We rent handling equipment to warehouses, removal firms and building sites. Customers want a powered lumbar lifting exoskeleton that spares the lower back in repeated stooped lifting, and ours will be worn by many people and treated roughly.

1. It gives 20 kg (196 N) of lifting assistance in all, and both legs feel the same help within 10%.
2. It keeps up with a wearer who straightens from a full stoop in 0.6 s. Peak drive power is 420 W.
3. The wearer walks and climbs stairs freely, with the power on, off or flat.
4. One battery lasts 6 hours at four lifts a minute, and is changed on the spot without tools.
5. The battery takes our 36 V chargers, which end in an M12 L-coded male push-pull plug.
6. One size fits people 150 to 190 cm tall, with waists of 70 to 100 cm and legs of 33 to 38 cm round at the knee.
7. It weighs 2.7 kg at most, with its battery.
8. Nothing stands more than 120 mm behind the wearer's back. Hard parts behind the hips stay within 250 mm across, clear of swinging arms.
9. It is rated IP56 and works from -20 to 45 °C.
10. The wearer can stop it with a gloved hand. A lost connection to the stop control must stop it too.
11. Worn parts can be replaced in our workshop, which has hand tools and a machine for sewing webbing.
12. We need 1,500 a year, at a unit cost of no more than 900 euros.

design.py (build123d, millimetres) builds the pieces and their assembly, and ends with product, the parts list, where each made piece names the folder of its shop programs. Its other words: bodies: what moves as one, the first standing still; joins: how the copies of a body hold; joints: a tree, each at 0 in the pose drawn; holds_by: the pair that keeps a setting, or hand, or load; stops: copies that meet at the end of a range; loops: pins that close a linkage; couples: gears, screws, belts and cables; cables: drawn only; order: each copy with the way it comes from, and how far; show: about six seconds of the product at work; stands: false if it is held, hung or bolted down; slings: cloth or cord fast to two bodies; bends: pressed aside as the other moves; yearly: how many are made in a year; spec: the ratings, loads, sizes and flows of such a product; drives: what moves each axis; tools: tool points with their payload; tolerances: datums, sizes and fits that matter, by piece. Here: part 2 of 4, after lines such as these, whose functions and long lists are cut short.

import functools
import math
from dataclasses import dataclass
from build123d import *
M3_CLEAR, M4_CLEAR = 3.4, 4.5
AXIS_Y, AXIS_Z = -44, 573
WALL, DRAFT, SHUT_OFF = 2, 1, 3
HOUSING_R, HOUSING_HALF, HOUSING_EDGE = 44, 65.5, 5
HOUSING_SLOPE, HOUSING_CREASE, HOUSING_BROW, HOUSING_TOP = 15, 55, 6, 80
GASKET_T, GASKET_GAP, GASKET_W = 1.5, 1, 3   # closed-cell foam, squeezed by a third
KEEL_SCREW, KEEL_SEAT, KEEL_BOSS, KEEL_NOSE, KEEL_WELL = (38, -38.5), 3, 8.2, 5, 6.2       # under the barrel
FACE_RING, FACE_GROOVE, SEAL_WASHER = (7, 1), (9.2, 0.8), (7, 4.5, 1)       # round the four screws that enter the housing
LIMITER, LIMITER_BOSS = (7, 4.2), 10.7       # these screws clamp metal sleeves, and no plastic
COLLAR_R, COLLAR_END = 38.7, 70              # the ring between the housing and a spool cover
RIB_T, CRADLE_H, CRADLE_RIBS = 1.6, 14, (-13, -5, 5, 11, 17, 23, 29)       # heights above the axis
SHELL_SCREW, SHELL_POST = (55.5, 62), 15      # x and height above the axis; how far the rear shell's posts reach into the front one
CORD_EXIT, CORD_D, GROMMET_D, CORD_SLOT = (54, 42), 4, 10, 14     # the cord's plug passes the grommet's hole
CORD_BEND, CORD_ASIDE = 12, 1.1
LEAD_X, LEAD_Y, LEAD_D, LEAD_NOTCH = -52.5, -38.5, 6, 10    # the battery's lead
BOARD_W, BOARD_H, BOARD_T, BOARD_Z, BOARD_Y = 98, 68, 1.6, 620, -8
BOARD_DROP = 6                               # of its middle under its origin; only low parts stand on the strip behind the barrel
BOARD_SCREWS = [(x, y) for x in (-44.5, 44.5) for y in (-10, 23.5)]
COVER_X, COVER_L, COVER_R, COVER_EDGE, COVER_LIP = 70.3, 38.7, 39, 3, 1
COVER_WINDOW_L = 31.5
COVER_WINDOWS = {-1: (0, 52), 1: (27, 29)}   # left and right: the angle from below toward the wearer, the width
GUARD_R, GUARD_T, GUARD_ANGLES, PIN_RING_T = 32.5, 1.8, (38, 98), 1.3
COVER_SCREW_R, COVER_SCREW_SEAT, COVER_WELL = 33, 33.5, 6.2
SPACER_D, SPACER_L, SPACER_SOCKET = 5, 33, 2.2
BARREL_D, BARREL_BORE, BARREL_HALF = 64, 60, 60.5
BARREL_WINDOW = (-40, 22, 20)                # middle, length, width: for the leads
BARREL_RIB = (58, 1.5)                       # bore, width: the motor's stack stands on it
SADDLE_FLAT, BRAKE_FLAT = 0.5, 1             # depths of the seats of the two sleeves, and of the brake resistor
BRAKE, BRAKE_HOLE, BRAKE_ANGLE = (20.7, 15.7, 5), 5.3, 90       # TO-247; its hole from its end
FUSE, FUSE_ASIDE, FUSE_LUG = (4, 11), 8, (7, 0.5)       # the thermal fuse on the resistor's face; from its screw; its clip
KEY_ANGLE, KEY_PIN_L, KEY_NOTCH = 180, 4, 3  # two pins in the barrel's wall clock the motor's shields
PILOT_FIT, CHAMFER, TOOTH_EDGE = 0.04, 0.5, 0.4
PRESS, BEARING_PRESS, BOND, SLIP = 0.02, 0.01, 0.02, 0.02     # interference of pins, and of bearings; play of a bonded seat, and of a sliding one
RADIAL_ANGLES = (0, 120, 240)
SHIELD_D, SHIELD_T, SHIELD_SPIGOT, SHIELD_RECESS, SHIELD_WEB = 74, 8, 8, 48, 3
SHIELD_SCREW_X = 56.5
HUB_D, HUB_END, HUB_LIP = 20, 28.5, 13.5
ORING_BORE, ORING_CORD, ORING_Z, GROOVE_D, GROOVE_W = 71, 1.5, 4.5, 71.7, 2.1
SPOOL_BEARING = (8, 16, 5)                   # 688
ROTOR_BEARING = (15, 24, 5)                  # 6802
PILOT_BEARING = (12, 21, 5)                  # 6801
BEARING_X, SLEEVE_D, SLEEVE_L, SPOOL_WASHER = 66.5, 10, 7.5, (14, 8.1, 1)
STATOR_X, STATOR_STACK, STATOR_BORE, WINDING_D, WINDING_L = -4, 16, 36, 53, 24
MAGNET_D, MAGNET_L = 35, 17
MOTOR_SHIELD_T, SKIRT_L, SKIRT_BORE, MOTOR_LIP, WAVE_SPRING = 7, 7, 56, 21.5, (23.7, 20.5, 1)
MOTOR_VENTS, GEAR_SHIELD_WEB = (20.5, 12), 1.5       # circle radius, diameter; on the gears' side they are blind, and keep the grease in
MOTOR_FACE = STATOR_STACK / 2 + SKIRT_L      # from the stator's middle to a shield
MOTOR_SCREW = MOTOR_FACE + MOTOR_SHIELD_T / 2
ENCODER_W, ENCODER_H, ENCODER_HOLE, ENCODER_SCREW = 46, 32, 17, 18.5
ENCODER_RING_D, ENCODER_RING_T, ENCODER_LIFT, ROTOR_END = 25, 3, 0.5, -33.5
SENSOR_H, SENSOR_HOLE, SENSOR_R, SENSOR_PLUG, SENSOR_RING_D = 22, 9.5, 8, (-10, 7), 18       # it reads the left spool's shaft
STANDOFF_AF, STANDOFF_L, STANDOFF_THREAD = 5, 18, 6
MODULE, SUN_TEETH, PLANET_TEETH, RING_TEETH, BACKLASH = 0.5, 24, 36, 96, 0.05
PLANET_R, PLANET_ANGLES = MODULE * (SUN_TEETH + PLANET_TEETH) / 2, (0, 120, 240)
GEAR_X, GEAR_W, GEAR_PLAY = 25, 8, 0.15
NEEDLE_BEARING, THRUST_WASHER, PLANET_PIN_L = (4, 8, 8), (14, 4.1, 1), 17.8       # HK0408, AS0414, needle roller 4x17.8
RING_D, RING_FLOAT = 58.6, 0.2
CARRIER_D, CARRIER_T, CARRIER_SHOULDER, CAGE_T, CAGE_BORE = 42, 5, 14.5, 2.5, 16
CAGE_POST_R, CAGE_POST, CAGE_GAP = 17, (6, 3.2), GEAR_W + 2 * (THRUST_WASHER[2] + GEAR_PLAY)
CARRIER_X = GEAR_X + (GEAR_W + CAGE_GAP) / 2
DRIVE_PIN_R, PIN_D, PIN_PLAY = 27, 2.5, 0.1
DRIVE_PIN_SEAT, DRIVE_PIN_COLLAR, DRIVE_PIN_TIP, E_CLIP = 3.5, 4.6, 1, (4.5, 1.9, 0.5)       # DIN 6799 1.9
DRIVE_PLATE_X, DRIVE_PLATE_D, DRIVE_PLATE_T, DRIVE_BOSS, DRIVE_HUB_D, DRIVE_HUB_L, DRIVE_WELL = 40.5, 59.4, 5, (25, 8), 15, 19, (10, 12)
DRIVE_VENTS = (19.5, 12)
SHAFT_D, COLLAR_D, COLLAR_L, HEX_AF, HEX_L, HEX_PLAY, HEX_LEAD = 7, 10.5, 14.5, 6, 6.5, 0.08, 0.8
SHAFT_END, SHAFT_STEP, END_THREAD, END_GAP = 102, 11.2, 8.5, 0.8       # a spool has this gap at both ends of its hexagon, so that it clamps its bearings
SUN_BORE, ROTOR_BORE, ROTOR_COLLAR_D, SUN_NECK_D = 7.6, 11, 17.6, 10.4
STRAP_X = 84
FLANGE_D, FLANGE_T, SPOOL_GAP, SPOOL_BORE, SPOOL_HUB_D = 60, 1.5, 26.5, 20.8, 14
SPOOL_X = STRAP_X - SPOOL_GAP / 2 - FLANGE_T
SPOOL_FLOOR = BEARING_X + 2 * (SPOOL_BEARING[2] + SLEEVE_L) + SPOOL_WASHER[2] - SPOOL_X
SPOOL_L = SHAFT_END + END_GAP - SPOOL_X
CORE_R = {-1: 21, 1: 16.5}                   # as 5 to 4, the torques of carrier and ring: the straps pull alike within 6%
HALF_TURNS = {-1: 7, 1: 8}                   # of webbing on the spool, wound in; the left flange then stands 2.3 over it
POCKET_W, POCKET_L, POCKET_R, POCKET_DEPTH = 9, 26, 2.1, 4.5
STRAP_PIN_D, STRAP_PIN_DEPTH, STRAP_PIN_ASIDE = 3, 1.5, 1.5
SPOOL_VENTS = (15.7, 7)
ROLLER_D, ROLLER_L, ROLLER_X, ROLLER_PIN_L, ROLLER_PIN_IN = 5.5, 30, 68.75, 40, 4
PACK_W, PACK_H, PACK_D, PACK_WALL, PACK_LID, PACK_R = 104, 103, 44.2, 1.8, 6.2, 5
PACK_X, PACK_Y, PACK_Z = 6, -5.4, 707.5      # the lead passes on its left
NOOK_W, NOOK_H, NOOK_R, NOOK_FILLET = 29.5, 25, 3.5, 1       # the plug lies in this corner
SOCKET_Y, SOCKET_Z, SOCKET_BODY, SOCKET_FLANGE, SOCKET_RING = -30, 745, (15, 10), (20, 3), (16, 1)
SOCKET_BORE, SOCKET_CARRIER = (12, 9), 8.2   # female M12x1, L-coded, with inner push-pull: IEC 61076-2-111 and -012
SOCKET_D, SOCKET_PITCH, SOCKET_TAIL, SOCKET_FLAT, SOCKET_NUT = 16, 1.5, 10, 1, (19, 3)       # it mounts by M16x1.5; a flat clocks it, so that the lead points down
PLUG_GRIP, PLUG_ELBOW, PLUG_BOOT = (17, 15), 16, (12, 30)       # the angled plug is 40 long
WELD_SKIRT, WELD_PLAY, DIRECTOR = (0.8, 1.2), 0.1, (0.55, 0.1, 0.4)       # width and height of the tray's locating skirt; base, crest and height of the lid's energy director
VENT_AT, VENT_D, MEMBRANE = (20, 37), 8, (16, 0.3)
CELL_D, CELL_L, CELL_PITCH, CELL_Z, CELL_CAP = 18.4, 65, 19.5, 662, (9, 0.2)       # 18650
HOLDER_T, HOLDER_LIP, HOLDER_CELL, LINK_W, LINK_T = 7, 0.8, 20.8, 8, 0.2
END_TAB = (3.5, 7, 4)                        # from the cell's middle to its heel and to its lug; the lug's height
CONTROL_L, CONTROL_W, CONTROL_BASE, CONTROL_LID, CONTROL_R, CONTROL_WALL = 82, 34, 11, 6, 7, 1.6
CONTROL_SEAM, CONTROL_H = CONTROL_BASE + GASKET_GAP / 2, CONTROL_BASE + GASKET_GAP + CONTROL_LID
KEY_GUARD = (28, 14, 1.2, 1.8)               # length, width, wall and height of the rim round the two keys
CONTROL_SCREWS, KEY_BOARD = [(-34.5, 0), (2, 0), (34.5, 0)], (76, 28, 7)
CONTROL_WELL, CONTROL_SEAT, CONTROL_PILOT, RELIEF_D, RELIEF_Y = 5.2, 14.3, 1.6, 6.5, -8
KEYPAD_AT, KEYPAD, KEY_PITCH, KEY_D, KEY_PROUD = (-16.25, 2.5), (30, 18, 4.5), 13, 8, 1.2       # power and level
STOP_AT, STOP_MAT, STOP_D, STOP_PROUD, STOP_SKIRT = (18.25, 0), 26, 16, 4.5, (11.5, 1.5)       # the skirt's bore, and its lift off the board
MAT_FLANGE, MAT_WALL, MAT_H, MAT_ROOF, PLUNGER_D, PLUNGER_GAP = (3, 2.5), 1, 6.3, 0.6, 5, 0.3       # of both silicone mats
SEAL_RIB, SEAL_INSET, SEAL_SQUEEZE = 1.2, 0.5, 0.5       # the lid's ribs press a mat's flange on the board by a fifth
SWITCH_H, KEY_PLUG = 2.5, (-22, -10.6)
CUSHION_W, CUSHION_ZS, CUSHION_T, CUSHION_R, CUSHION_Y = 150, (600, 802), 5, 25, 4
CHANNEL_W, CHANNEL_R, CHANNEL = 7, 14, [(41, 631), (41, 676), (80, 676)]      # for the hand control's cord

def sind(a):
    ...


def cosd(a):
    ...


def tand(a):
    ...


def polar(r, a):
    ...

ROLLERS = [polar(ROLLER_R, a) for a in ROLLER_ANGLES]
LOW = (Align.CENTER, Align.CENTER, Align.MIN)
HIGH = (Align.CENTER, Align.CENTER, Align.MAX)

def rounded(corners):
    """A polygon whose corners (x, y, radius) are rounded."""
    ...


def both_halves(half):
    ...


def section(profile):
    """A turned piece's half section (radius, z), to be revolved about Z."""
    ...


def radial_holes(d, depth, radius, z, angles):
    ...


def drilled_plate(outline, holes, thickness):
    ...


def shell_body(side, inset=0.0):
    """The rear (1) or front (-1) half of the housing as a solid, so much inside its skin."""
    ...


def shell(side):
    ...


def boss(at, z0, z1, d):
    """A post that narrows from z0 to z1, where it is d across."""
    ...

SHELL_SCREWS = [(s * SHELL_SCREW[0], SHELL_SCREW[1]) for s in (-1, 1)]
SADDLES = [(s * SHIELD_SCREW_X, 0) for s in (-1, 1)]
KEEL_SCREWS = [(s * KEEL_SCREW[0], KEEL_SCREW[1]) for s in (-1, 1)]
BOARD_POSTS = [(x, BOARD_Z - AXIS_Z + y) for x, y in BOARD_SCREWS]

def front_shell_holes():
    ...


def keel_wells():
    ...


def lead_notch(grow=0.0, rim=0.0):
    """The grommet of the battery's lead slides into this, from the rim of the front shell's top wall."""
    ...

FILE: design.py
def make_front_shell():
    floor = AXIS_Y + WALL
    with BuildPart() as front:
        add(shell(-1))
        for at in SHELL_SCREWS:                         # long screws pass from the back plate to the rear shell
            add(boss(at, floor - 1, -SHELL_POST, LIMITER_BOSS))
        with BuildPart() as cradles:                    # these locate the barrel
            for x, y in SADDLES:
                with BuildSketch(Plane((x, y, floor - 0.5))):
                    with Locations((0, (CRADLE_RIBS[0] + CRADLE_RIBS[-1]) / 2)):
                        Rectangle(RIB_T, CRADLE_RIBS[-1] - CRADLE_RIBS[0] + 2 * RIB_T)
                    with Locations(*[(math.copysign(3.9, x), z) for z in CRADLE_RIBS]):
                        Rectangle(7.8, RIB_T)
                extrude(amount=CRADLE_H, taper=0.5)
            Cylinder(BARREL_D / 2 + 0.05, 200, rotation=(0, 90, 0), mode=Mode.SUBTRACT)
            for s in (-1, 1):
                with Locations(Plane.YZ.offset(s * (BARREL_HALF + 4.5))):
                    Cylinder(SHIELD_D / 2 + 1, 10, mode=Mode.SUBTRACT)
            add(shell_body(-1, WALL / 2), mode=Mode.INTERSECT)
        add([boss(at, floor - 1, -SHIELD_D / 2 - 0.5, LIMITER_BOSS) for at in SADDLES])
        add(front_shell_holes(), mode=Mode.SUBTRACT)
        add([boss(at, AXIS_Y - 1, AXIS_Y + FACE_GROOVE[1], FACE_GROOVE[0]) for at in SHELL_SCREWS + SADDLES], mode=Mode.SUBTRACT)
        for at in KEEL_SCREWS:                          # its nose passes through an ear of the gasket and sets the gap
            add([boss(at, -30, -GASKET_GAP / 2, KEEL_BOSS + 0.6) & shell_body(-1, WALL / 2), boss(at, -1, GASKET_GAP / 2, KEEL_NOSE)])
            add(boss(at, 1, -KEEL_SEAT, 3.1), mode=Mode.SUBTRACT)
        add(keel_wells(), mode=Mode.SUBTRACT)
        for at in BOARD_POSTS:
            add(boss(at, floor - 1, AXIS_Y - BOARD_Y, 5))
            with Locations((*at, floor)):
                Cylinder(0.9, 10, align=LOW, mode=Mode.SUBTRACT)
        with Locations((*CORD_EXIT, AXIS_Y)):
            Cylinder(GROMMET_D / 2, 2 * WALL + 1, mode=Mode.SUBTRACT)
        extrude(Pos(0, HOUSING_TOP - WALL / 2) * lead_notch(), 3, both=True, mode=Mode.SUBTRACT)
    return front.part


def gasket_outline(reach):
    """A strip on the shells' rim; its feet lie between the collars, on the end shields' O-rings. reach is where the rim lies."""
    way, x, foot = math.copysign(1, reach), HOUSING_HALF - 0.1, COLLAR_END - 0.1
    y, w, start, collar = reach - way * 0.1, GASKET_W, way * SHIELD_D / 2, way * (COLLAR_R - 0.1)
    half = [(x, y, HOUSING_EDGE), (x, collar, 0), (foot, collar, 0), (foot, start, 0), (x - w, start, 0), (x - w, y - way * w, HOUSING_EDGE - w)]
    with BuildSketch() as strip:
        add(rounded(both_halves(half)))
        if way < 0:
            with Locations(*KEEL_SCREWS):
                Circle(KEEL_BOSS / 2 + 0.7)
                Circle(KEEL_NOSE / 2 + 0.1, mode=Mode.SUBTRACT)
    return strip.sketch


def make_top_gasket():
    with BuildPart() as gasket:
        extrude(gasket_outline(HOUSING_TOP), GASKET_T)
    return gasket.part


def make_bottom_gasket():
    with BuildPart() as gasket:
        extrude(gasket_outline(-HOUSING_R), GASKET_T)
    return gasket.part


# Pieces on the winch axis are drawn with Z along it and X toward the wearer; on the left, Y points down.
def cover_screws(side):
    return [polar(COVER_SCREW_R, a) for a in (0, 90 * side, 180)]


def roller_pins(side):
    return [(side * y, side * z) for y, z in ROLLERS]


def cover_room():
    inner, lean = COVER_R - WALL, (COVER_L - WALL) * tand(0.6)
    with BuildPart() as room:
        revolve(Plane.XZ * rounded([(0, 0, 0), (inner, 0, 0), (inner - lean, COVER_L - WALL, COVER_EDGE - WALL), (0, COVER_L - WALL, 0)]), Axis.Z)
    return room.part


def cover_window_way(side):
    angle = COVER_WINDOWS[side][0]
    return Vector(sind(angle), -side * cosd(angle))


def cover_window(side):
    """The strap's way out. It is open to the rim, so that the cover goes on over the wound strap."""
    way, half = cover_window_way(side), COVER_WINDOWS[side][1] / 2
    mouth = half + (COVER_WINDOW_L + 1) * tand(SHUT_OFF)
    with BuildPart() as window:
        with BuildSketch(Plane(way * 20, x_dir=(0, 0, 1), z_dir=way)):
            add(rounded([(-1, -mouth, 0), (COVER_WINDOW_L, -half, 3), (COVER_WINDOW_L, half, 3), (-1, mouth, 0)]))
        extrude(amount=60)
    return window.part


def cover_skin():
    with BuildPart() as skin:
        revolve(Plane.XZ * rounded([(0, 0, 0), (COVER_R - 0.7, 0, 0), (COVER_R, COVER_LIP, 0), (COVER_R - (COVER_L - COVER_LIP) * tand(0.6), COVER_L, COVER_EDGE), (0, COVER_L, 0)]), Axis.Z)
    return skin.part


def spool_cover(side):
    face, ceiling = BARREL_HALF + SHIELD_T - COVER_X, COVER_L - WALL / 2
    with BuildPart() as cover:
        add(cover_skin())
        add(cover_room(), mode=Mode.SUBTRACT)
        add(cover_window(side), mode=Mode.SUBTRACT)
        for at in cover_screws(side):
            add(boss(at, ceiling, face + SPACER_L - SPACER_SOCKET, 8.4))
            add(boss(at, face, face + SPACER_L, SPACER_D + 0.1), mode=Mode.SUBTRACT)       # a spacer stands between it and the end shield
            add(boss(at, COVER_L + 1, COVER_SCREW_SEAT, COVER_WELL), mode=Mode.SUBTRACT)
            add(boss(at, face, COVER_SCREW_SEAT, M3_CLEAR), mode=Mode.SUBTRACT)
        for at in roller_pins(side):
            foot = ROLLER_X + ROLLER_L + 0.25 - COVER_X
            add(boss(at, ceiling, foot, 5.2))
            add(boss(at, foot, COVER_L - WALL, PIN_D + PIN_PLAY), mode=Mode.SUBTRACT)
        r, foot = math.hypot(*strap_pin_at(side)), STRAP_X + 15.6 - COVER_X       # a ring keeps the strap's pin from walking out
        add(boss((0, 0), ceiling, foot, 2 * r + PIN_RING_T - 0.2) - boss((0, 0), foot, ceiling, 2 * r - PIN_RING_T))
        if side < 0:                                    # a wall behind the wide window keeps fingers off the spool
            with BuildSketch(Plane.XY.offset(ceiling - 0.5)):
                SlotArc(Edge.make_circle(GUARD_R, start_angle=GUARD_ANGLES[0], end_angle=GUARD_ANGLES[1]), GUARD_T)
            extrude(amount=COVER_LIP + 1 - ceiling, taper=0.5)
            with BuildSketch(Plane.XY.offset(ceiling - 0.5)):
                with PolarLocations((GUARD_R + COVER_R - WALL) / 2, 1, GUARD_ANGLES[0] + 1):
                    Rectangle(COVER_R - WALL - GUARD_R + 0.8, GUARD_T)
            extrude(amount=COVER_LIP + 1 - ceiling, taper=0.5)
    return cover.part


def make_left_spool_cover():
    return spool_cover(-1)


def make_right_spool_cover():
    return spool_cover(1)


# ================================================================ drive
BRAKE_X = STATOR_X + MOTOR_SCREW             # one screw holds the resistor and the gear shield
KEY_PINS = (STATOR_X - MOTOR_FACE - MOTOR_SHIELD_T + KEY_NOTCH / 2, STATOR_X + STATOR_STACK / 2 + KEY_NOTCH / 2)


def barrel_holes():
    """Place along the axis, angle, diameter."""
    motor = [(STATOR_X + s * MOTOR_SCREW, a + turn, M3_CLEAR) for s, turn in ((-1, 0), (1, BRAKE_ANGLE)) for a in RADIAL_ANGLES]
    return motor + [(s * SHIELD_SCREW_X, a, M3_CLEAR if a else M4_CLEAR) for s in (-1, 1) for a in RADIAL_ANGLES]


def barrel_flats():
    """Angle, depth, and the middle and length along the axis."""
    return [(BRAKE_ANGLE, BRAKE_FLAT, BRAKE_X + BRAKE_HOLE - BRAKE[0] / 2, BRAKE[0] + 1.3), *[(0, SADDLE_FLAT, s * (SHIELD_SCREW_X + 2), LIMITER[0] + 5) for s in (-1, 1)]]


def barrel_bore():
    """From the right end to the left."""
    bore, rib, shoulder, c = BARREL_BORE / 2, BARREL_RIB[0] / 2, STATOR_X - MOTOR_FACE - MOTOR_SHIELD_T, CHAMFER
    return [(bore + c, BARREL_HALF), (bore, BARREL_HALF - c), (bore, shoulder), (rib, shoulder), (rib, shoulder - BARREL_RIB[1]), (bore, shoulder - BARREL_RIB[1]), (bore, c - BARREL_HALF), (bore + c, -BARREL_HALF)]


def make_barrel():
    r = BARREL_D / 2
    with BuildPart() as barrel:
        revolve(section([*barrel_bore(), (r, -BARREL_HALF), (r, BARREL_HALF)]), Axis.Z)
        for angle, depth, middle, length in barrel_flats():
            with Locations(Plane((*polar(r - depth, angle), middle), x_dir=(0, 0, 1), z_dir=(*polar(1, angle), 0))):
                Box(length, r, 2 * depth, align=LOW, mode=Mode.SUBTRACT)
        for z, a, d in barrel_holes() + [(z, KEY_ANGLE, PIN_D - PRESS) for z in KEY_PINS]:
            radial_holes(d, 4, r + 1, z, [a])
        with BuildSketch(Plane((0, BARREL_BORE / 2 - 5, BARREL_WINDOW[0]), x_dir=(0, 0, 1), z_dir=(0, 1, 0))):
            RectangleRounded(*BARREL_WINDOW[1:], 5)
        extrude(amount=10, mode=Mode.SUBTRACT)
    return barrel.part


PILOT_R = (BARREL_BORE - PILOT_FIT) / 2
SPOOL_SEAT, JOURNAL_D = SPOOL_BEARING[1] + BOND, SPOOL_BEARING[0] - SLIP       # the bearings' bond cures with the shaft in them
PLANET_PIN_SEAT, NEEDLE_SEAT = NEEDLE_BEARING[0] - PRESS, NEEDLE_BEARING[1] - BEARING_PRESS
COVER_THREAD = 5.7
SHIELD_TAPS = [polar(COVER_SCREW_R, a) for a in (0, 90, 180, 270)]


def make_end_shield():
    """Closes the barrel and carries a spool's bearings in a hub that reaches under the strap. Z = 0 is its shoulder."""
    r, hub, seat, web, c = SHIELD_D / 2, HUB_D / 2, SPOOL_SEAT / 2, SHIELD_T - SHIELD_WEB, CHAMFER
    lip, groove = BEARING_X - BARREL_HALF, (ORING_Z - GROOVE_W / 2, ORING_Z + GROOVE_W / 2)
    with BuildPart() as shield:
        revolve(section([(SHIELD_RECESS / 2, -SHIELD_SPIGOT), (PILOT_R - c, -SHIELD_SPIGOT), (PILOT_R, c - SHIELD_SPIGOT), (PILOT_R, 0), (r, 0),
                         (r, groove[0]), (GROOVE_D / 2, groove[0]), (GROOVE_D / 2, groove[1]), (r, groove[1]), (r, SHIELD_T - c), (r - c, SHIELD_T),
                         (hub, SHIELD_T), (hub, HUB_END - c), (hub - c, HUB_END), (seat + c, HUB_END), (seat, HUB_END - c), (seat, lip),
                         (HUB_LIP / 2, lip), (HUB_LIP / 2, web), (SHIELD_RECESS / 2, web)]), Axis.Z)
        for a in RADIAL_ANGLES:
            radial_holes(3 if a else 4, 9, PILOT_R + 1, SHIELD_SCREW_X - BARREL_HALF, [a])
        with Locations(*[(*at, SHIELD_T) for at in SHIELD_TAPS]):
            Hole(1.5, COVER_THREAD)
        with Locations(*[(*at, SHIELD_T) for s in (-1, 1) for at in roller_pins(s)]):
            Hole((PIN_D - PRESS) / 2, ROLLER_PIN_IN + 1)
    return shield.part


MOTOR_THREAD = 7
FIXED_SEAT, FLOATING_SEAT = (ROTOR_BEARING[1] - BEARING_PRESS, ROTOR_BEARING[2]), (ROTOR_BEARING[1] + SLIP, ROTOR_BEARING[2] + WAVE_SPRING[2])


def key_notch(angle):
    with BuildSketch() as notch:
        with PolarLocations(BARREL_D / 2 - KEY_PIN_L / 2, 1, angle):
            SlotCenterToCenter(KEY_PIN_L, PIN_D + PIN_PLAY)
    return notch.sketch


def rotor_shield(seat_d, depth):
    """Carries a rotor bearing; its skirt stands on the stator's stack. Z = 0 is its inner face."""
    seat, c = seat_d / 2, CHAMFER
    with BuildPart() as shield:
        revolve(section([(SKIRT_BORE / 2, 0), (SKIRT_BORE / 2, -SKIRT_L), (PILOT_R - c, -SKIRT_L), (PILOT_R, c - SKIRT_L), (PILOT_R, MOTOR_SHIELD_T - c), (PILOT_R - c, MOTOR_SHIELD_T),
                         (MOTOR_LIP / 2, MOTOR_SHIELD_T), (MOTOR_LIP / 2, depth), (seat, depth), (seat, c), (seat + c, 0)]), Axis.Z)
        radial_holes(3, MOTOR_THREAD + 1, PILOT_R + 1, MOTOR_SHIELD_T / 2, RADIAL_ANGLES)
    return shield.part


def make_motor_shield():
    """On the leads' side: its bearing slides in, and a wave spring loads it."""
    with BuildPart() as shield:
        add(rotor_shield(*FLOATING_SEAT))
        with Locations((0, 0, MOTOR_SHIELD_T)):
            with PolarLocations(MOTOR_VENTS[0], 6, 30):
                Hole(MOTOR_VENTS[1] / 2)
            with PolarLocations(ENCODER_SCREW, 2):
                Hole(1.25)
        extrude(Pos(0, 0, MOTOR_SHIELD_T) * key_notch(KEY_ANGLE), KEY_NOTCH, dir=(0, 0, -1), mode=Mode.SUBTRACT)
    return shield.part


def make_gear_shield():
    """Its sealed bearing is pressed in and locates the rotor; together they close the gears' chamber, which takes 3 g of lithium EP2 grease."""
    with BuildPart() as shield:
        add(rotor_shield(*FIXED_SEAT))
        with PolarLocations(MOTOR_VENTS[0], 6, 30):
            Cylinder(MOTOR_VENTS[1] / 2, MOTOR_SHIELD_T - GEAR_SHIELD_WEB, align=LOW, mode=Mode.SUBTRACT)
        extrude(Pos(0, 0, -SKIRT_L) * key_notch(KEY_ANGLE - BRAKE_ANGLE), KEY_NOTCH, dir=(0, 0, 1), mode=Mode.SUBTRACT)
    return shield.part


def gear_outline(teeth, tip, root, thicker):
    """Involute teeth of 20 degrees, one on +X; thicker is added to a tooth at the pitch circle."""
    pitch = MODULE * teeth / 2
    base = pitch * cosd(20)

    def half(r):
        roll = math.acos(min(base / r, 1))
        return 90 / teeth + math.degrees(thicker / 2 / pitch + tand(20) - math.radians(20) - math.tan(roll) + roll)

    foot = max(base, root)
    middle, edges = (foot + tip) / 2, []
    for a in (k * 360 / teeth for k in range(teeth)):
        for s in (-1, 1):
            edges.append(Edge.make_three_point_arc(*[polar(r, a + s * half(r)) for r in (foot, middle, tip)]))
            if foot > root:
                edges.append(Edge.make_line(polar(root, a + s * half(foot)), polar(foot, a + s * half(foot))))
        edges.append(Edge.make_line(polar(tip, a - half(tip)), polar(tip, a + half(tip))))
        edges.append(Edge.make_line(polar(root, a + half(foot)), polar(root, a + 360 / teeth - half(foot))))
    return Face(Wire(edges))


def spur(teeth):
    pitch = MODULE * teeth / 2
    return gear_outline(teeth, pitch + MODULE, pitch - 1.25 * MODULE, -BACKLASH)


def ring_gap():
    pitch = MODULE * RING_TEETH / 2
    return gear_outline(RING_TEETH, pitch + 1.25 * MODULE, RING_TIP, BACKLASH)


def tooth_edge(tip, z, way, outside=1):
    """The ring that a chamfer takes off the teeth's ends at z, so that they find their mesh; way points into the gear."""
    c = TOOTH_EDGE
    with BuildPart() as edge:
        revolve(section([(tip - outside * 2 * c, z - way * c), (tip + outside * c, z - way * c), (tip + outside * c, z + way * 2 * c)]), Axis.Z)
    return edge.part


SUN_TIP, PLANET_TIP, RING_TIP = MODULE * (SUN_TEETH + 2) / 2, MODULE * (PLANET_TEETH + 2) / 2, MODULE * (RING_TEETH / 2 - 0.9)
SUN_Z = (GEAR_X - 0.5, GEAR_X + GEAR_W + 0.5)
ROTOR_SHOULDERS = (STATOR_X + MAGNET_L / 2, STATOR_X + MOTOR_FACE, STATOR_X + MOTOR_FACE + ROTOR_BEARING[2] + 0.5)


def make_rotor_shaft():
    """Hollow, with the sun cut on its end. Z is x."""
    r, neck, c = ROTOR_BEARING[0] / 2, SUN_NECK_D / 2, CHAMFER
    a, b, end = ROTOR_SHOULDERS
    with BuildPart() as shaft:
        revolve(section([(ROTOR_BORE / 2, ROTOR_END), (r - c, ROTOR_END), (r, ROTOR_END + c), (r, a), (ROTOR_COLLAR_D / 2, a), (ROTOR_COLLAR_D / 2, b), (r, b), (r, end - c), (r - c, end),
                         (neck, end), (neck, SUN_Z[0]), (0, SUN_Z[0]), (0, b + ROTOR_BORE / 2 / tand(59)), (ROTOR_BORE / 2, b)]), Axis.Z)
        extrude(Pos(0, 0, SUN_Z[0]) * spur(SUN_TEETH), SUN_Z[1] - SUN_Z[0], dir=(0, 0, 1))
        Cylinder(SUN_BORE / 2, 2 * SUN_Z[1] + 2, mode=Mode.SUBTRACT)
        add(tooth_edge(SUN_TIP, SUN_Z[1], -1), mode=Mode.SUBTRACT)
    return shaft.part


def make_planet():
    with BuildPart() as planet:
        extrude(spur(PLANET_TEETH), GEAR_W, dir=(0, 0, 1))
        r, c = NEEDLE_SEAT / 2, 0.3
        revolve(section([(0, 0), (r + c, 0), (r, c), (r, GEAR_W - c), (r + c, GEAR_W), (0, GEAR_W)]), Axis.Z, mode=Mode.SUBTRACT)
        add([tooth_edge(PLANET_TIP, 0, 1), tooth_edge(PLANET_TIP, GEAR_W, -1)], mode=Mode.SUBTRACT)
    return planet.part


def make_ring_gear():
    """It floats on the planets and touches nothing else but three bronze pins, which take its torque and hold it along the axis."""
    with BuildPart() as ring:
        Cylinder(RING_D / 2, GEAR_W, align=LOW)
        with Locations((0, 0, GEAR_W)):
            with PolarLocations(DRIVE_PIN_R, 3, 60):
                Hole((PIN_D + RING_FLOAT) / 2)
        extrude(Rot(0, 0, 180 / RING_TEETH) * ring_gap(), GEAR_W, dir=(0, 0, 1), mode=Mode.SUBTRACT)
        add(tooth_edge(RING_TIP, 0, 1, -1), mode=Mode.SUBTRACT)
    return ring.part


def hexagon(across):
    with BuildSketch() as shape:
        RegularPolygon(across / 2, 6, major_radius=False)
    return shape.sketch


def planet_holes(screw_d):
    with PolarLocations(PLANET_R, 3):
        Hole(PLANET_PIN_SEAT / 2)
    with PolarLocations(CAGE_POST_R, 3, 60):
        Hole(screw_d / 2)


CARRIER_L, CARRIER_JOURNAL = DRIVE_PLATE_X + PILOT_BEARING[2] - CARRIER_X, PILOT_BEARING[0] + BEARING_PRESS
PILOT_SEAT = (PILOT_BEARING[1] + SLIP, PILOT_BEARING[2] + 0.5)


def carrier_hub():
    """From its end down to the disc."""
    r, shoulder, c = CARRIER_JOURNAL / 2, CARRIER_L - PILOT_BEARING[2], CHAMFER
    return [(r - c, CARRIER_L), (r, CARRIER_L - c), (r, shoulder), (CARRIER_SHOULDER / 2, shoulder), (CARRIER_SHOULDER / 2, CARRIER_T)]


def make_carrier():
    """Its hub runs in a bearing in the drive plate, which holds the through shaft's far end."""
    with BuildPart() as carrier:
        revolve(section([(0, 0), (0, CARRIER_L), *carrier_hub(), (CARRIER_D / 2, CARRIER_T), (CARRIER_D / 2, 0)]), Axis.Z)
        extrude(hexagon(HEX_AF), CARRIER_L, mode=Mode.SUBTRACT)
        with Locations((0, 0, CARRIER_T)):
            planet_holes(3)
    return carrier.part


def make_planet_cage():
    with BuildPart() as cage:
        Cylinder(CARRIER_D / 2, CAGE_T, align=LOW)
        with Locations((0, 0, CAGE_T)):
            Hole(CAGE_BORE / 2)
            planet_holes(M3_CLEAR)
    return cage.part


def make_cage_post():
    """Three of them set the planets' end play."""
    return tube(*CAGE_POST, CAGE_GAP)


def drive_plate_bore():
    """From its flat side: the pilot bearing's seat and the well for two screw heads."""
    (seat, depth), well, c = PILOT_SEAT, DRIVE_WELL[0] / 2, 2 * CHAMFER
    return [(seat / 2 + c, 0), (seat / 2, c), (seat / 2, depth), (well, depth), (well, DRIVE_WELL[1])]


def drive_plate_hub():
    """From its end down to the disc."""
    return [(DRIVE_HUB_D / 2, DRIVE_HUB_L), (DRIVE_HUB_D / 2, DRIVE_BOSS[1]), (DRIVE_BOSS[0] / 2, DRIVE_BOSS[1]), (DRIVE_BOSS[0] / 2, DRIVE_PLATE_T)]


def make_drive_plate():
    r, pilot, c = DRIVE_PLATE_D / 2, HEX_AF / 2, CHAMFER
    with BuildPart() as plate:
        revolve(section([*drive_plate_bore(), (0, DRIVE_WELL[1]), (0, DRIVE_HUB_L - pilot - c), (pilot + c, DRIVE_HUB_L), *drive_plate_hub(), (r, DRIVE_PLATE_T), (r, 0)]), Axis.Z)
        extrude(hexagon(HEX_AF), DRIVE_HUB_L, mode=Mode.SUBTRACT)
        with Locations((0, 0, DRIVE_PLATE_T)):
            with PolarLocations(DRIVE_PIN_R, 3, 60):
                Hole(DRIVE_PIN_SEAT / 2)
            with PolarLocations(DRIVE_VENTS[0], 6, 30):
                Hole(DRIVE_VENTS[1] / 2)
    return plate.part


DRIVE_PIN_STEP = DRIVE_PLATE_X + DRIVE_PLATE_T - GEAR_X - GEAR_W - GEAR_PLAY
CLIP_GROOVE = [DRIVE_PIN_STEP + GEAR_W + 2 * GEAR_PLAY + z for z in (0, E_CLIP[2] + 0.05)]


def drive_pin_profile():
    """From the end that is pressed into the drive plate; the ring gear lies between its collar and an E-clip."""
    seat, nose, collar, end, c = (DRIVE_PIN_SEAT + PRESS) / 2, PIN_D / 2, DRIVE_PIN_COLLAR / 2, CLIP_GROOVE[1] + DRIVE_PIN_TIP, 0.3
    return [(seat - c, 0), (seat, c), (seat, DRIVE_PLATE_T), (collar, DRIVE_PLATE_T), (collar, DRIVE_PIN_STEP), (nose, DRIVE_PIN_STEP), (nose, end - c), (nose - c, end)]


def make_drive_pin():
    profile = drive_pin_profile()
    with BuildPart() as pin:
        revolve(section([(0, 0), *profile, (0, profile[-1][1])]), Axis.Z)
        revolve(section([(E_CLIP[1] / 2, CLIP_GROOVE[0]), (PIN_D, CLIP_GROOVE[0]), (PIN_D, CLIP_GROOVE[1]), (E_CLIP[1] / 2, CLIP_GROOVE[1])]), Axis.Z, mode=Mode.SUBTRACT)
    return pin.part


def shaft_steps(inner_end, inner_hex, collar):
    """Diameters and places of a spool's shaft, from its inner end out. Z is the distance from the winch's middle."""
    inner = [(SHAFT_D, inner_end, -SHAFT_STEP), (JOURNAL_D, -SHAFT_STEP, collar)] if inner_end < 0 else [(SHAFT_D, inner_end, collar)]
    return [*inner, (COLLAR_D, collar, BEARING_X), (JOURNAL_D, BEARING_X, SHAFT_END - HEX_L), (SHAFT_D, SHAFT_END - HEX_L, SHAFT_END)]


THROUGH_SHAFT = (-(CARRIER_X + CARRIER_L - 0.5), CARRIER_L - 0.5, BEARING_X - COLLAR_L)
OUTPUT_SHAFT = (DRIVE_PLATE_X + DRIVE_HUB_L - HEX_L, HEX_L, DRIVE_PLATE_X + DRIVE_HUB_L)


def spool_shaft(inner_end, inner_hex, collar):
    """Hexagons at both ends carry the torque; screws in their ends hold the hubs on."""
    with BuildPart() as shaft:
        for d, z0, z1 in shaft_steps(inner_end, inner_hex, collar):
            with Locations((0, 0, z0)):
                Cylinder(d / 2, z1 - z0, align=LOW)
        rims = shaft.edges().filter_by(GeomType.CIRCLE).sort_by(Axis.Z)
        chamfer([rims[0], rims[-1]], HEX_LEAD)
        for end, way, length in ((inner_end, 1, inner_hex), (SHAFT_END, -1, HEX_L)):
            with BuildSketch(Plane.XY.offset(end)):
                Circle(SHAFT_D)
                add(hexagon(HEX_AF - HEX_PLAY), mode=Mode.SUBTRACT)
            extrude(amount=way * length, mode=Mode.SUBTRACT)
            with Locations(Plane((0, 0, end), z_dir=(0, 0, -way))):
                Hole(2, END_THREAD)
    return shaft.part


def make_through_shaft():
    return spool_shaft(*THROUGH_SHAFT)


def make_output_shaft():
    return spool_shaft(*OUTPUT_SHAFT)


def tube(outer, bore, length):
    with BuildPart() as ring:
        Cylinder(outer / 2, length, align=LOW)
        Cylinder(bore / 2, length, align=LOW, mode=Mode.SUBTRACT)
    return ring.part


def make_bearing_sleeve():
    """Parts the two bearings, and again outside them runs in the seal."""
    r, bore, c = SLEEVE_D / 2, SPOOL_BEARING[0] / 2 + 0.05, 0.3
    with BuildPart() as sleeve:
        revolve(section([(bore, 0), (r - c, 0), (r, c), (r, SLEEVE_L - c), (r - c, SLEEVE_L), (bore, SLEEVE_L)]), Axis.Z)
    return sleeve.part


def pocket_way(side):
    """Along X, the side of the core where the strap's eye lies."""
    return side * (-1) ** HALF_TURNS[side]


def strap_pin_at(side):
    return (pocket_way(side) * (CORE_R[side] - STRAP_PIN_DEPTH), pocket_way(side) * STRAP_PIN_ASIDE)


def spool_bore():
    """From the inner flange: the room for the end shield's hub, the pilot, and the lead-in of the hexagon."""
    r, pilot, step, c = SPOOL_BORE / 2, SPOOL_BEARING[0] / 2 + 0.02, SHAFT_END - HEX_L + END_GAP - SPOOL_X, CHAMFER
    return [(r + c, 0), (r, c), (r, SPOOL_FLOOR), (pilot + c, SPOOL_FLOOR), (pilot, SPOOL_FLOOR + c), (pilot, step), (HEX_AF / 2 + c, step), (HEX_AF / 2, step + c / tand(59))]

def spool(side):
    core, flange, way = CORE_R[side], FLANGE_D / 2, pocket_way(side)
    inner, outer, bore = FLANGE_T + SPOOL_GAP, 2 * FLANGE_T + SPOOL_GAP, spool_bore()
    with BuildPart() as drum:
        revolve(section([(flange, 0), (flange, FLANGE_T), (core, FLANGE_T), (core, inner), (flange, inner), (flange, outer), (SPOOL_HUB_D / 2, outer),
                         (SPOOL_HUB_D / 2, SPOOL_L), (0, SPOOL_L), (0, bore[-1][1]), *bore[::-1]]), Axis.Z)
        extrude(hexagon(HEX_AF), SPOOL_L, mode=Mode.SUBTRACT)
        with BuildSketch(Plane((way * (core - POCKET_DEPTH), 0, outer / 2), x_dir=(0, 0, 1), z_dir=(way, 0, 0))):
            RectangleRounded(POCKET_L, POCKET_W, POCKET_R)
        extrude(amount=POCKET_DEPTH + 1, mode=Mode.SUBTRACT)
        with Locations((*strap_pin_at(side), outer)):
            Hole((STRAP_PIN_D - PRESS) / 2)
        with Locations(*[(*at, outer) for at in spool_vents(side)]):
            if spool_vents(side):
                Hole(SPOOL_VENTS[1] / 2)
    return drum.part


def spool_vents(side):
    """Holes lighten the larger core."""
    return [polar(pocket_way(side) * SPOOL_VENTS[0], a) for a in range(45, 360, 45)] if side < 0 else []


def make_left_spool():
    return spool(-1)


def make_right_spool():
    return spool(1)


def make_guide_roller():
    return tube(ROLLER_D, PIN_D + PIN_PLAY, ROLLER_L)


# ================================================================ boards
def make_main_board():
    with BuildSketch() as outline:
        with Locations((0, -BOARD_DROP)):
            RectangleRounded(BOARD_W, BOARD_H, 2)
    return drilled_plate(outline.sketch, [(*at, 2.7) for at in BOARD_SCREWS], BOARD_T)


def make_encoder_board():
    with BuildSketch() as outline:
        RectangleRounded(ENCODER_W, ENCODER_H, 3)
    return drilled_plate(outline.sketch, [(0, 0, ENCODER_HOLE), (-ENCODER_SCREW, 0, 2.7), (ENCODER_SCREW, 0, 2.7)], BOARD_T)


def make_spool_sensor_board():
    with BuildSketch() as outline:
        RectangleRounded(ENCODER_W, SENSOR_H, 3)
    return drilled_plate(outline.sketch, [(0, 0, SENSOR_HOLE), (-ENCODER_SCREW, 0, 2.7), (ENCODER_SCREW, 0, 2.7)], BOARD_T)


def make_key_board():
    with BuildSketch() as outline:
        RectangleRounded(*KEY_BOARD[:2], 5)
    return drilled_plate(outline.sketch, [(*at, 2.7) for at in CONTROL_SCREWS], BOARD_T)


# ================================================================ battery and hand control
def tray(outline, depth, wall):
    """An open box, floor at Z = 0. outline gives its rim, so much inside its skin."""
    with BuildPart() as box:
        extrude(Pos(0, 0, depth) * outline(0), -depth, taper=TRAY_DRAFT)
        fillet(box.faces().sort_by(Axis.Z)[0].edges(), wall + 0.7)
        with BuildPart(mode=Mode.SUBTRACT) as room:
            extrude(Pos(0, 0, depth) * outline(wall), wall - depth, taper=TRAY_DRAFT)
            fillet(room.faces().sort_by(Axis.Z)[0].edges(), 0.7)
    return box.part


TRAY_D, TRAY_DRAFT = PACK_D - PACK_LID, 0.6
HOLDER_ZS = (CELL_Z, CELL_Z + CELL_L)
SOCKET_AT = (NOOK_W - PACK_W / 2 + (TRAY_D + SOCKET_Y - PACK_Y) * tand(TRAY_DRAFT), SOCKET_Z - PACK_Z, PACK_Y - SOCKET_Y)


def pack_outline(inset, up=1):
    x, y, nook_x, nook_y = PACK_W / 2 - inset, PACK_H / 2 - inset, NOOK_W - PACK_W / 2 + inset, PACK_H / 2 - NOOK_H - inset
    corners = [(-x, -y, PACK_R - inset), (x, -y, PACK_R - inset), (x, y, PACK_R - inset), (nook_x, y, NOOK_R - inset), (nook_x, nook_y, NOOK_FILLET + inset), (-x, nook_y, NOOK_R - inset)]
    return rounded([(a, up * b, r) for a, b, r in corners])


def lid_outline(inset):
    return pack_outline(inset, -1)


def socket_tail(play):
    """The section of the socket's thread; its flat faces up, along X."""
    with BuildSketch() as tail:
        Circle(SOCKET_D / 2 + play)
        with Locations((SOCKET_D - SOCKET_FLAT + play, 0)):
            Rectangle(SOCKET_D, SOCKET_D, mode=Mode.SUBTRACT)
    return tail.sketch


def socket_hole(length):
    """From the inside of the nook's wall outward."""
    return Solid.extrude(Plane(Vector(SOCKET_AT) + Vector(PACK_WALL + 0.3, 0), x_dir=(0, 1, 0), z_dir=(-1, 0, 0)) * socket_tail(0.1).face(), (-length, 0, 0))


def make_battery_tray():
    with BuildPart() as case:
        add(tray(pack_outline, TRAY_D, PACK_WALL))
        extrude(Pos(0, 0, TRAY_D) * (pack_outline(0) - pack_outline(WELD_SKIRT[0])), WELD_SKIRT[1])
        for z in (HOLDER_ZS[0] - HOLDER_LIP - 0.8, HOLDER_ZS[1] + HOLDER_LIP + 0.8):       # ribs locate the cell holders
            with BuildSketch(Plane((0, z - PACK_Z, PACK_WALL))):
                Rectangle(PACK_W - 12, 1.2)
            extrude(amount=1, taper=1)
        add(socket_hole(2 * PACK_WALL), mode=Mode.SUBTRACT)
    return case.part


def make_battery_lid():
    """A step joint all round, with an energy director on its tongue. It is drawn as it lies before the weld, which sinks it by the director's height."""
    shoulder, tongue = PACK_LID - WELD_SKIRT[1], WELD_SKIRT[0] + WELD_PLAY
    middle, (base, crest, height) = (tongue + PACK_WALL) / 2, DIRECTOR
    with BuildPart() as lid:
        add(tray(lid_outline, shoulder, PACK_WALL))
        extrude(Pos(0, 0, shoulder) * (lid_outline(tongue) - lid_outline(PACK_WALL)), WELD_SKIRT[1])
        with BuildPart():
            for s, mode in ((-1, Mode.ADD), (1, Mode.SUBTRACT)):
                loft([Pos(0, 0, PACK_LID) * lid_outline(middle + s * base / 2), Pos(0, 0, PACK_LID + height) * lid_outline(middle + s * crest / 2)], ruled=True, mode=mode)
        with Locations((VENT_AT[0], -VENT_AT[1])):      # a venting cell blows the membrane off, away from the wearer
            Cylinder(MEMBRANE[0] / 2 + 0.25, MEMBRANE[1], align=LOW, mode=Mode.SUBTRACT)
            Cylinder(VENT_D / 2, PACK_WALL, align=LOW, mode=Mode.SUBTRACT)
    return lid.part


def control_outline(inset):
    return rounded([(x * (CONTROL_L / 2 - inset), y * (CONTROL_W / 2 - inset), CONTROL_R - inset) for x, y in ((1, 1), (-1, 1), (-1, -1), (1, -1))])


def keypad_outline(inset):
    with BuildSketch() as outline:
        RectangleRounded(KEYPAD[0] - 2 * inset, KEYPAD[1] - 2 * inset, KEYPAD[2] - inset)
    return outline.sketch


def stop_outline(inset):
    with BuildSketch() as outline:
        Circle(STOP_MAT / 2 - inset)
    return outline.sketch


KEYS = [(s * KEY_PITCH / 2, 0) for s in (-1, 1)]       # power and level, from the keypad's middle
MAT_ROOM = CONTROL_H - KEY_BOARD[2] - BOARD_T          # from the board to the lid's face


def make_control_base():
    with BuildPart() as base:
        with BuildSketch(Plane.XY.offset(CONTROL_BASE)):
            RectangleRounded(CONTROL_L, CONTROL_W, CONTROL_R)
        extrude(amount=-CONTROL_BASE, taper=-0.6)
        with BuildSketch(Plane.XY.offset(CONTROL_BASE)):
            RectangleRounded(CONTROL_L - 2 * CONTROL_WALL, CONTROL_W - 2 * CONTROL_WALL, CONTROL_R - CONTROL_WALL)
        extrude(amount=CONTROL_WALL - CONTROL_BASE, taper=0.6, mode=Mode.SUBTRACT)
        for at in (*CONTROL_SCREWS, STOP_AT):           # the last post takes a slap on the stop button
            add(boss(at, CONTROL_WALL / 2, KEY_BOARD[2], 5))
            add(boss(at, KEY_BOARD[2], 1, CONTROL_PILOT), mode=Mode.SUBTRACT)
        with Locations((-CONTROL_L / 2, RELIEF_Y, CONTROL_SEAM)):
            Cylinder(RELIEF_D / 2, 8, rotation=(0, 90, 0), mode=Mode.SUBTRACT)
    return base.part


def control_wells():
    return [boss(at, -1, CONTROL_H - CONTROL_SEAT, CONTROL_WELL) for at in CONTROL_SCREWS]


def make_control_lid():
    """It lies face down, so its Y is the control's -Y. Its posts stand on the board, and so set how far the ribs squeeze the mats."""
    keypad, stop = Pos(KEYPAD_AT[0], -KEYPAD_AT[1]), Pos(STOP_AT[0], -STOP_AT[1])
    with BuildPart() as lid:
        add(tray(control_outline, CONTROL_LID, CONTROL_WALL))
        length, width, wall, height = KEY_GUARD         # it stands 0.6 over power and level, and keeps a passing box or a slap off them
        with BuildSketch():
            with Locations(keypad):
                SlotOverall(length, width)
                SlotOverall(length - 2 * wall, width - 2 * wall, mode=Mode.SUBTRACT)
        extrude(amount=-height)
        for at, outline in ((keypad, keypad_outline), (stop, stop_outline)):
            extrude(at * Pos(0, 0, CONTROL_WALL) * (outline(SEAL_INSET) - outline(SEAL_INSET + SEAL_RIB)), MAT_ROOM - CONTROL_WALL - MAT_FLANGE[1] + SEAL_SQUEEZE, taper=0.6)
        with BuildSketch(Plane.XY.offset(CONTROL_WALL)):       # the screws' wells run into ribs and wall
            with Locations(*CONTROL_SCREWS):
                SlotCenterToCenter(CONTROL_WALL * 2, CONTROL_WELL + 2.4)
            add([keypad * keypad_outline(SEAL_INSET + SEAL_RIB / 2), stop * stop_outline(SEAL_INSET + SEAL_RIB / 2)], mode=Mode.SUBTRACT)
        extrude(amount=CONTROL_H - CONTROL_SEAT + 1.4 - CONTROL_WALL, taper=0.6)
        for at in CONTROL_SCREWS:
            add(boss(at, CONTROL_WALL, MAT_ROOM, 4.6))
            add(boss(at, MAT_ROOM, CONTROL_WALL, 2.3), mode=Mode.SUBTRACT)
        add(control_wells(), mode=Mode.SUBTRACT)
        with Locations(*[keypad * Pos(*at) for at in KEYS]):
            Cylinder(KEY_D / 2 + 0.2, CONTROL_WALL, align=LOW, mode=Mode.SUBTRACT)
        with Locations(stop):
            Cylinder(STOP_D / 2 + 0.3, CONTROL_WALL, align=LOW, mode=Mode.SUBTRACT)
        with Locations((-CONTROL_L / 2, -RELIEF_Y, CONTROL_H - CONTROL_SEAM)):
            Cylinder(RELIEF_D / 2, 8, rotation=(0, 90, 0), mode=Mode.SUBTRACT)
    return lid.part


def control_gasket_outline():
    """On the rim of the base; its ends butt on the strain relief."""
    with BuildSketch() as ring:
        RectangleRounded(CONTROL_L, CONTROL_W, CONTROL_R)
        RectangleRounded(CONTROL_L - 2 * GASKET_W, CONTROL_W - 2 * GASKET_W, CONTROL_R - GASKET_W, mode=Mode.SUBTRACT)
        with Locations((-CONTROL_L / 2, RELIEF_Y)):
            Rectangle(12, RELIEF_D, mode=Mode.SUBTRACT)
    return ring.sketch


def make_control_gasket():
    with BuildPart() as gasket:
        extrude(control_gasket_outline(), GASKET_T)
    return gasket.part


def mat(outline, keys, key_d, proud):
    """A flange that lies on the board, a wall and a thin roof; each key has a plunger over its switch, and strokes 0.8."""
    with BuildPart() as rubber:
        extrude(outline(0), MAT_FLANGE[1], taper=1)
        extrude(outline(MAT_FLANGE[0] - MAT_WALL), MAT_H, taper=1)
        extrude(outline(MAT_FLANGE[0]), MAT_H - MAT_ROOF, taper=1, mode=Mode.SUBTRACT)
        for at in keys:
            add([boss(at, MAT_H - MAT_ROOF / 2, MAT_ROOM + proud, key_d - 0.1), boss(at, MAT_H - MAT_ROOF / 2, SWITCH_H + PLUNGER_GAP, PLUNGER_D)])
        fillet(rubber.edges().group_by(Axis.Z)[-1], proud / 3)
    return rubber.part


def make_keypad():
    """Power and level; the lamp shines through it."""
    return mat(keypad_outline, KEYS, KEY_D, KEY_PROUD)


def make_stop_button():
    """It stands proud and alone, for a palm or a gloved hand. Under a slap its skirt meets the board, and spares the switch."""
    (bore, lift), roof = STOP_SKIRT, MAT_H - MAT_ROOF / 2
    with BuildPart() as button:
        add(mat(stop_outline, [(0, 0)], STOP_D, STOP_PROUD))
        add(boss((0, 0), roof, lift, STOP_D - 0.2) - boss((0, 0), lift, roof, bore))
    return button.part


# ================================================================ bought parts
def screw(d, length, head_d, head_h, crown, point=None):
    """The shank points to -Z from the face that bears."""
    tip = [(0, -length), (d * 0.1, -length), (d / 2, point - length)] if point else [(0, -length), (d * 0.38, -length), (d / 2, d * 0.12 - length)]
    with BuildPart() as part:
        with BuildSketch(Plane.XZ):
            with BuildLine():
                rim = head_h * (0.15 if crown < 0.6 else 0.6)
                Polyline((crown * head_d / 2, head_h), (0, head_h), *tip, (d / 2, 0), (head_d / 2, 0), (head_d / 2, rim))
                SagittaArc((head_d / 2, rim), (crown * head_d / 2, head_h), -0.04 * d)
            make_face()
        revolve(axis=Axis.Z)
        extrude(Pos(0, 0, head_h) * hexagon(d * 0.6), -head_h * 0.6, mode=Mode.SUBTRACT)
    return part.part


def button_screw(d, length):
    return screw(d, length, 1.9 * d, 0.55 * d, 0.42)


def headed_nut(sleeve, head, thread, depth=None):
    """Z = 0 is under its head. With a depth of thread, its head has a slot."""
    with BuildPart() as nut:
        Cylinder(head[0] / 2, head[1], align=LOW)
        Cylinder(sleeve[0] / 2, sleeve[1], align=HIGH)
        with Locations((0, 0, -sleeve[1])):
            Cylinder(thread / 2, depth or sleeve[1] + head[1], align=LOW, mode=Mode.SUBTRACT)
        if depth:
            with Locations((0, 0, head[1])):
                Box(head[0], 0.8, 1, mode=Mode.SUBTRACT)
    return nut.part


def make_standoff():
    with BuildPart() as standoff:
        extrude(hexagon(STANDOFF_AF), STANDOFF_L)
        Cylinder(1.25, STANDOFF_THREAD, align=HIGH)
        with Locations((0, 0, STANDOFF_L)):
            Hole(1.25, STANDOFF_THREAD)
    return standoff.part


def make_e_clip():
    """Its mouth faces -X."""
    with BuildPart() as clip:
        add(tube(*E_CLIP))
        with Locations((-E_CLIP[0] / 2, 0)):
            Box(E_CLIP[0], E_CLIP[1], 2, mode=Mode.SUBTRACT)
    return clip.part


def make_brake_resistor():
    """Its hole is on Z; its two legs point along X."""
    with BuildPart() as resistor:
        with Locations((BRAKE[0] / 2 - BRAKE_HOLE, 0)):
            Box(*BRAKE, align=LOW)
        with Locations(*[(BRAKE[0] - BRAKE_HOLE + 2, s * 5, BRAKE[2] / 2) for s in (-1, 1)]):
            Box(4, 1.2, 0.6)
        Hole(1.8)
    return resistor.part


def make_thermal_fuse():
    """Z = 0 is the resistor's face; the lug of its clip lies under the resistor's screw."""
    with BuildPart() as fuse:
        with BuildSketch():
            with Locations((FUSE_ASIDE / 2, 0)):
                SlotCenterToCenter(FUSE_ASIDE, FUSE_LUG[0])
            Circle(M3_CLEAR / 2, mode=Mode.SUBTRACT)
        extrude(amount=FUSE_LUG[1])
        with Locations((FUSE_ASIDE, 0, (FUSE[0] + FUSE_LUG[1]) / 2)):
            Cylinder(FUSE[0] / 2, FUSE[1], rotation=(90, 0, 0))
    return fuse.part


def dowel(d, length):
    with BuildPart() as pin:
        Cylinder(d / 2, length, align=LOW)
        chamfer(pin.edges().filter_by(GeomType.CIRCLE), d / 10)
    return pin.part


def bearing_rings(bore, outside, width):
    race = bore + 0.32 * (outside - bore)
    return tube(race, bore, width), tube(outside, race + 0.1, width)


def make_stator():
    with BuildPart() as stator:
        Cylinder(BARREL_BORE / 2 - 0.03, STATOR_STACK)
        Cylinder(WINDING_D / 2, WINDING_L)
        fillet(stator.edges().filter_by(GeomType.CIRCLE).sort_by(SortBy.RADIUS)[:4].filter_by(lambda e: abs(e.center().Z) > STATOR_STACK / 2 + 1), 2)
        Hole(STATOR_BORE / 2)
    return stator.part


def make_magnet_rotor():
    with BuildPart() as rotor:
        Cylinder(MAGNET_D / 2, MAGNET_L)
        Cylinder(ROTOR_COLLAR_D / 2, MOTOR_FACE, align=HIGH)
        Hole(ROTOR_BEARING[0] / 2 + 0.02)
    return rotor.part


def oring(bore, cord):
    with BuildPart() as ring:
        Torus((bore + cord) / 2, cord / 2)
    return ring.part


def cord_bend():
    """Where the cord turns from the housing's wall into the cushion's channel: the way it runs there, and the bend's centre, from the wall's outer face."""
    way = (Vector(CHANNEL[0]) - Vector(CORD_EXIT[0], AXIS_Z + CORD_EXIT[1])).normalized()
    return way, way * (CORD_BEND - CORD_ASIDE) + Vector(0, 0, CORD_BEND - CUSHION_Y - CUSHION_T / 2)


def make_grommet():
    """The coiled cord comes with this and the strain relief moulded on, so that they take its pull."""
    neck, rim, (way, centre) = GROMMET_D / 2 + 0.25, GROMMET_D / 2 + 1.5, cord_bend()
    with BuildPart() as grommet:
        revolve(section([(0, -1.5), (rim, -1.5), (rim, 0), (neck, 0), (neck, WALL), (rim, WALL), (rim, WALL + 1.5), (0, WALL + 1.5)]), Axis.Z)
        with Locations(Plane(centre, x_dir=way, z_dir=(-way.Y, way.X, 0))):
            Torus(CORD_BEND, CORD_D / 2, mode=Mode.SUBTRACT)
    return grommet.part


def make_lead_grommet():
    """Moulded on the battery's lead; the notch squeezes it, and the top gasket closes over it. Drawn as the shells are."""
    top, rim = HOUSING_TOP - 0.1, -GASKET_GAP / 2
    with BuildPart() as grommet:
        extrude(Pos(0, top) * lead_notch(0.25, rim), WALL, dir=(0, -1, 0))
        for y, way in ((top, 1), (top - WALL, -1)):
            extrude(Pos(0, y) * lead_notch(1.5, rim), 1, dir=(0, way, 0))
        with Locations((LEAD_X, top, AXIS_Y - LEAD_Y)):
            Cylinder(LEAD_D / 2, 4 * WALL, rotation=(90, 0, 0), mode=Mode.SUBTRACT)
    return grommet.part


def make_lead_bush():
    r = MOTOR_VENTS[1] / 2
    with BuildPart() as bush:
        revolve(section([(r - 1.2, -1), (r + 1, -1), (r + 1, 0), (r, 0), (r, MOTOR_SHIELD_T), (r + 0.35, MOTOR_SHIELD_T), (r, MOTOR_SHIELD_T + 0.45), (r - 1.2, MOTOR_SHIELD_T + 0.45)]), Axis.Z)
    return bush.part


def make_edging():
    """A rubber channel round the edge of the barrel's window."""
    middle, length, width = BARREL_WINDOW
    with BuildPart() as edging:
        with BuildSketch(Plane((0, 20, middle), x_dir=(0, 0, 1), z_dir=(0, 1, 0))):
            RectangleRounded(length + 2, width + 2, 6)
            RectangleRounded(length - 2, width - 2, 4, mode=Mode.SUBTRACT)
        extrude(amount=20)
        add(Pos(0, 0, -BARREL_HALF) * tube(BARREL_D + 1.6, BARREL_BORE - 1.6, BARREL_HALF), mode=Mode.INTERSECT)
        add(make_barrel(), mode=Mode.SUBTRACT)
    return edging.part


def make_strain_relief():
    neck = RELIEF_D / 2 + 0.25
    with BuildPart() as relief:
        revolve(section([(CORD_D / 2, -5), (2.8, -5), (4.2, -0.1), (neck, -0.1), (neck, CONTROL_WALL + 0.2), (4, CONTROL_WALL + 0.2), (4, CONTROL_WALL + 1.2), (CORD_D / 2, CONTROL_WALL + 1.2)]), Axis.Z)
    return relief.part


def latch_line(play):
    """From the socket's mouth to the floor of its thread, with the groove in which the plug's fingers latch."""
    r, mouth = SOCKET_BORE[0] / 2 - play, SOCKET_FLANGE[1] + SOCKET_BODY[1]
    floor = mouth - SOCKET_BORE[1] + play
    return [(r, mouth), (r, floor + 3.5), (r + 0.4, floor + 3.5), (r, floor + 2), (r, floor), (SOCKET_CARRIER / 2 + play, floor)]


def make_battery_socket():
    """Z = 0 is the wall's outer face; an O-ring lies in its flange. The live contacts are sleeves in the carrier, out of a finger's reach."""
    r, flange, body, groove = SOCKET_D / 2, SOCKET_FLANGE[0] / 2, SOCKET_BODY[0] / 2, SOCKET_D / 2 + 1.3 * SOCKET_RING[1]
    mouth = SOCKET_FLANGE[1] + SOCKET_BODY[1]
    with BuildPart() as socket:
        revolve(section([(0, 0), (r, 0), (r, FACE_GROOVE[1]), (groove, FACE_GROOVE[1]), (groove, 0), (flange, 0), (flange, SOCKET_FLANGE[1]), (body, SOCKET_FLANGE[1]), (body, mouth),
                         *latch_line(0), (SOCKET_CARRIER / 2, mouth), (0, mouth)]), Axis.Z)
        extrude(socket_tail(0), -SOCKET_TAIL)
    return socket.part


def make_socket_nut():
    with BuildPart() as nut:
        extrude(hexagon(SOCKET_NUT[0]), SOCKET_NUT[1])
        Hole(SOCKET_D / 2)
    return nut.part


def make_battery_plug():
    """Drawn as it sits in the socket; pulling its grip frees the latch. Its lead leaves toward -X."""
    mouth, elbow = SOCKET_FLANGE[1] + SOCKET_BODY[1], PACK_X + SOCKET_AT[0] - LEAD_X
    grip, r, (boot, reach) = PLUG_GRIP[0] / 2, PLUG_ELBOW / 2, PLUG_BOOT
    with BuildPart() as plug:
        revolve(section([*latch_line(0.03), (SOCKET_CARRIER / 2 + 0.03, mouth + 0.5), (0, mouth + 0.5), (0, elbow + r), (r - 3, elbow + r), (r, elbow + r - 3),
                         (r, mouth + PLUG_GRIP[1]), (grip, mouth + PLUG_GRIP[1]), (grip, mouth)]), Axis.Z)
        with Locations(Plane((0, 0, elbow), z_dir=(-1, 0, 0))):
            Cone(boot / 2, LEAD_D / 2 + 1, reach, align=LOW)
    return plug.part


def make_end_tab():
    """Its foot is spot-welded on a cell's end, about Z; the lead is soldered to its lug beforehand."""
    heel, lug, height = END_TAB
    with BuildPart() as tab:
        with BuildSketch(Plane.XZ):
            Polygon((-heel, 0), (lug, 0), (lug, height), (lug - LINK_T, height), (lug - LINK_T, LINK_T), (-heel, LINK_T), align=None)
        extrude(amount=LINK_W / 2, both=True)
    return tab.part


def make_cell():
    with BuildPart() as cell:
        Cylinder(CELL_D / 2, CELL_L - CELL_CAP[1], align=LOW)
        chamfer(cell.edges().filter_by(GeomType.CIRCLE), 0.4)
        Cylinder(CELL_CAP[0] / 2, CELL_L, align=LOW)
    return cell.part


def make_cell_holder():
    """Lips at the corners of its bores lie on the cells' ends; the links pass between them."""
    with BuildPart() as holder:
        with BuildSketch():
            RectangleRounded(4 * CELL_PITCH + HOLDER_CELL, CELL_PITCH + HOLDER_CELL, 8)
            with GridLocations(CELL_PITCH, CELL_PITCH, 5, 2):
                Circle(CELL_D / 2, mode=Mode.SUBTRACT)
            with GridLocations(CELL_PITCH, 0, 4, 1):
                Circle(3, mode=Mode.SUBTRACT)
        extrude(amount=HOLDER_T)
        with BuildSketch():
            RectangleRounded(4 * CELL_PITCH + HOLDER_CELL, CELL_PITCH + HOLDER_CELL, 8)
            with GridLocations(CELL_PITCH, 0, 5, 1):
                Rectangle(LINK_W + 2, 3 * CELL_PITCH, mode=Mode.SUBTRACT)
            with GridLocations(0, CELL_PITCH, 1, 2):
                Rectangle(6 * CELL_PITCH, LINK_W + 2, mode=Mode.SUBTRACT)
            Rectangle(6 * CELL_PITCH, 6.2, mode=Mode.SUBTRACT)
        extrude(amount=-HOLDER_LIP)
    return holder.part


def disc(d, height):
    with BuildPart() as part:
        Cylinder(d / 2, height, align=LOW)
    return part.part


def block(length, width, height):
    with BuildPart() as part:
        Box(length, width, height, align=LOW)
    return part.part
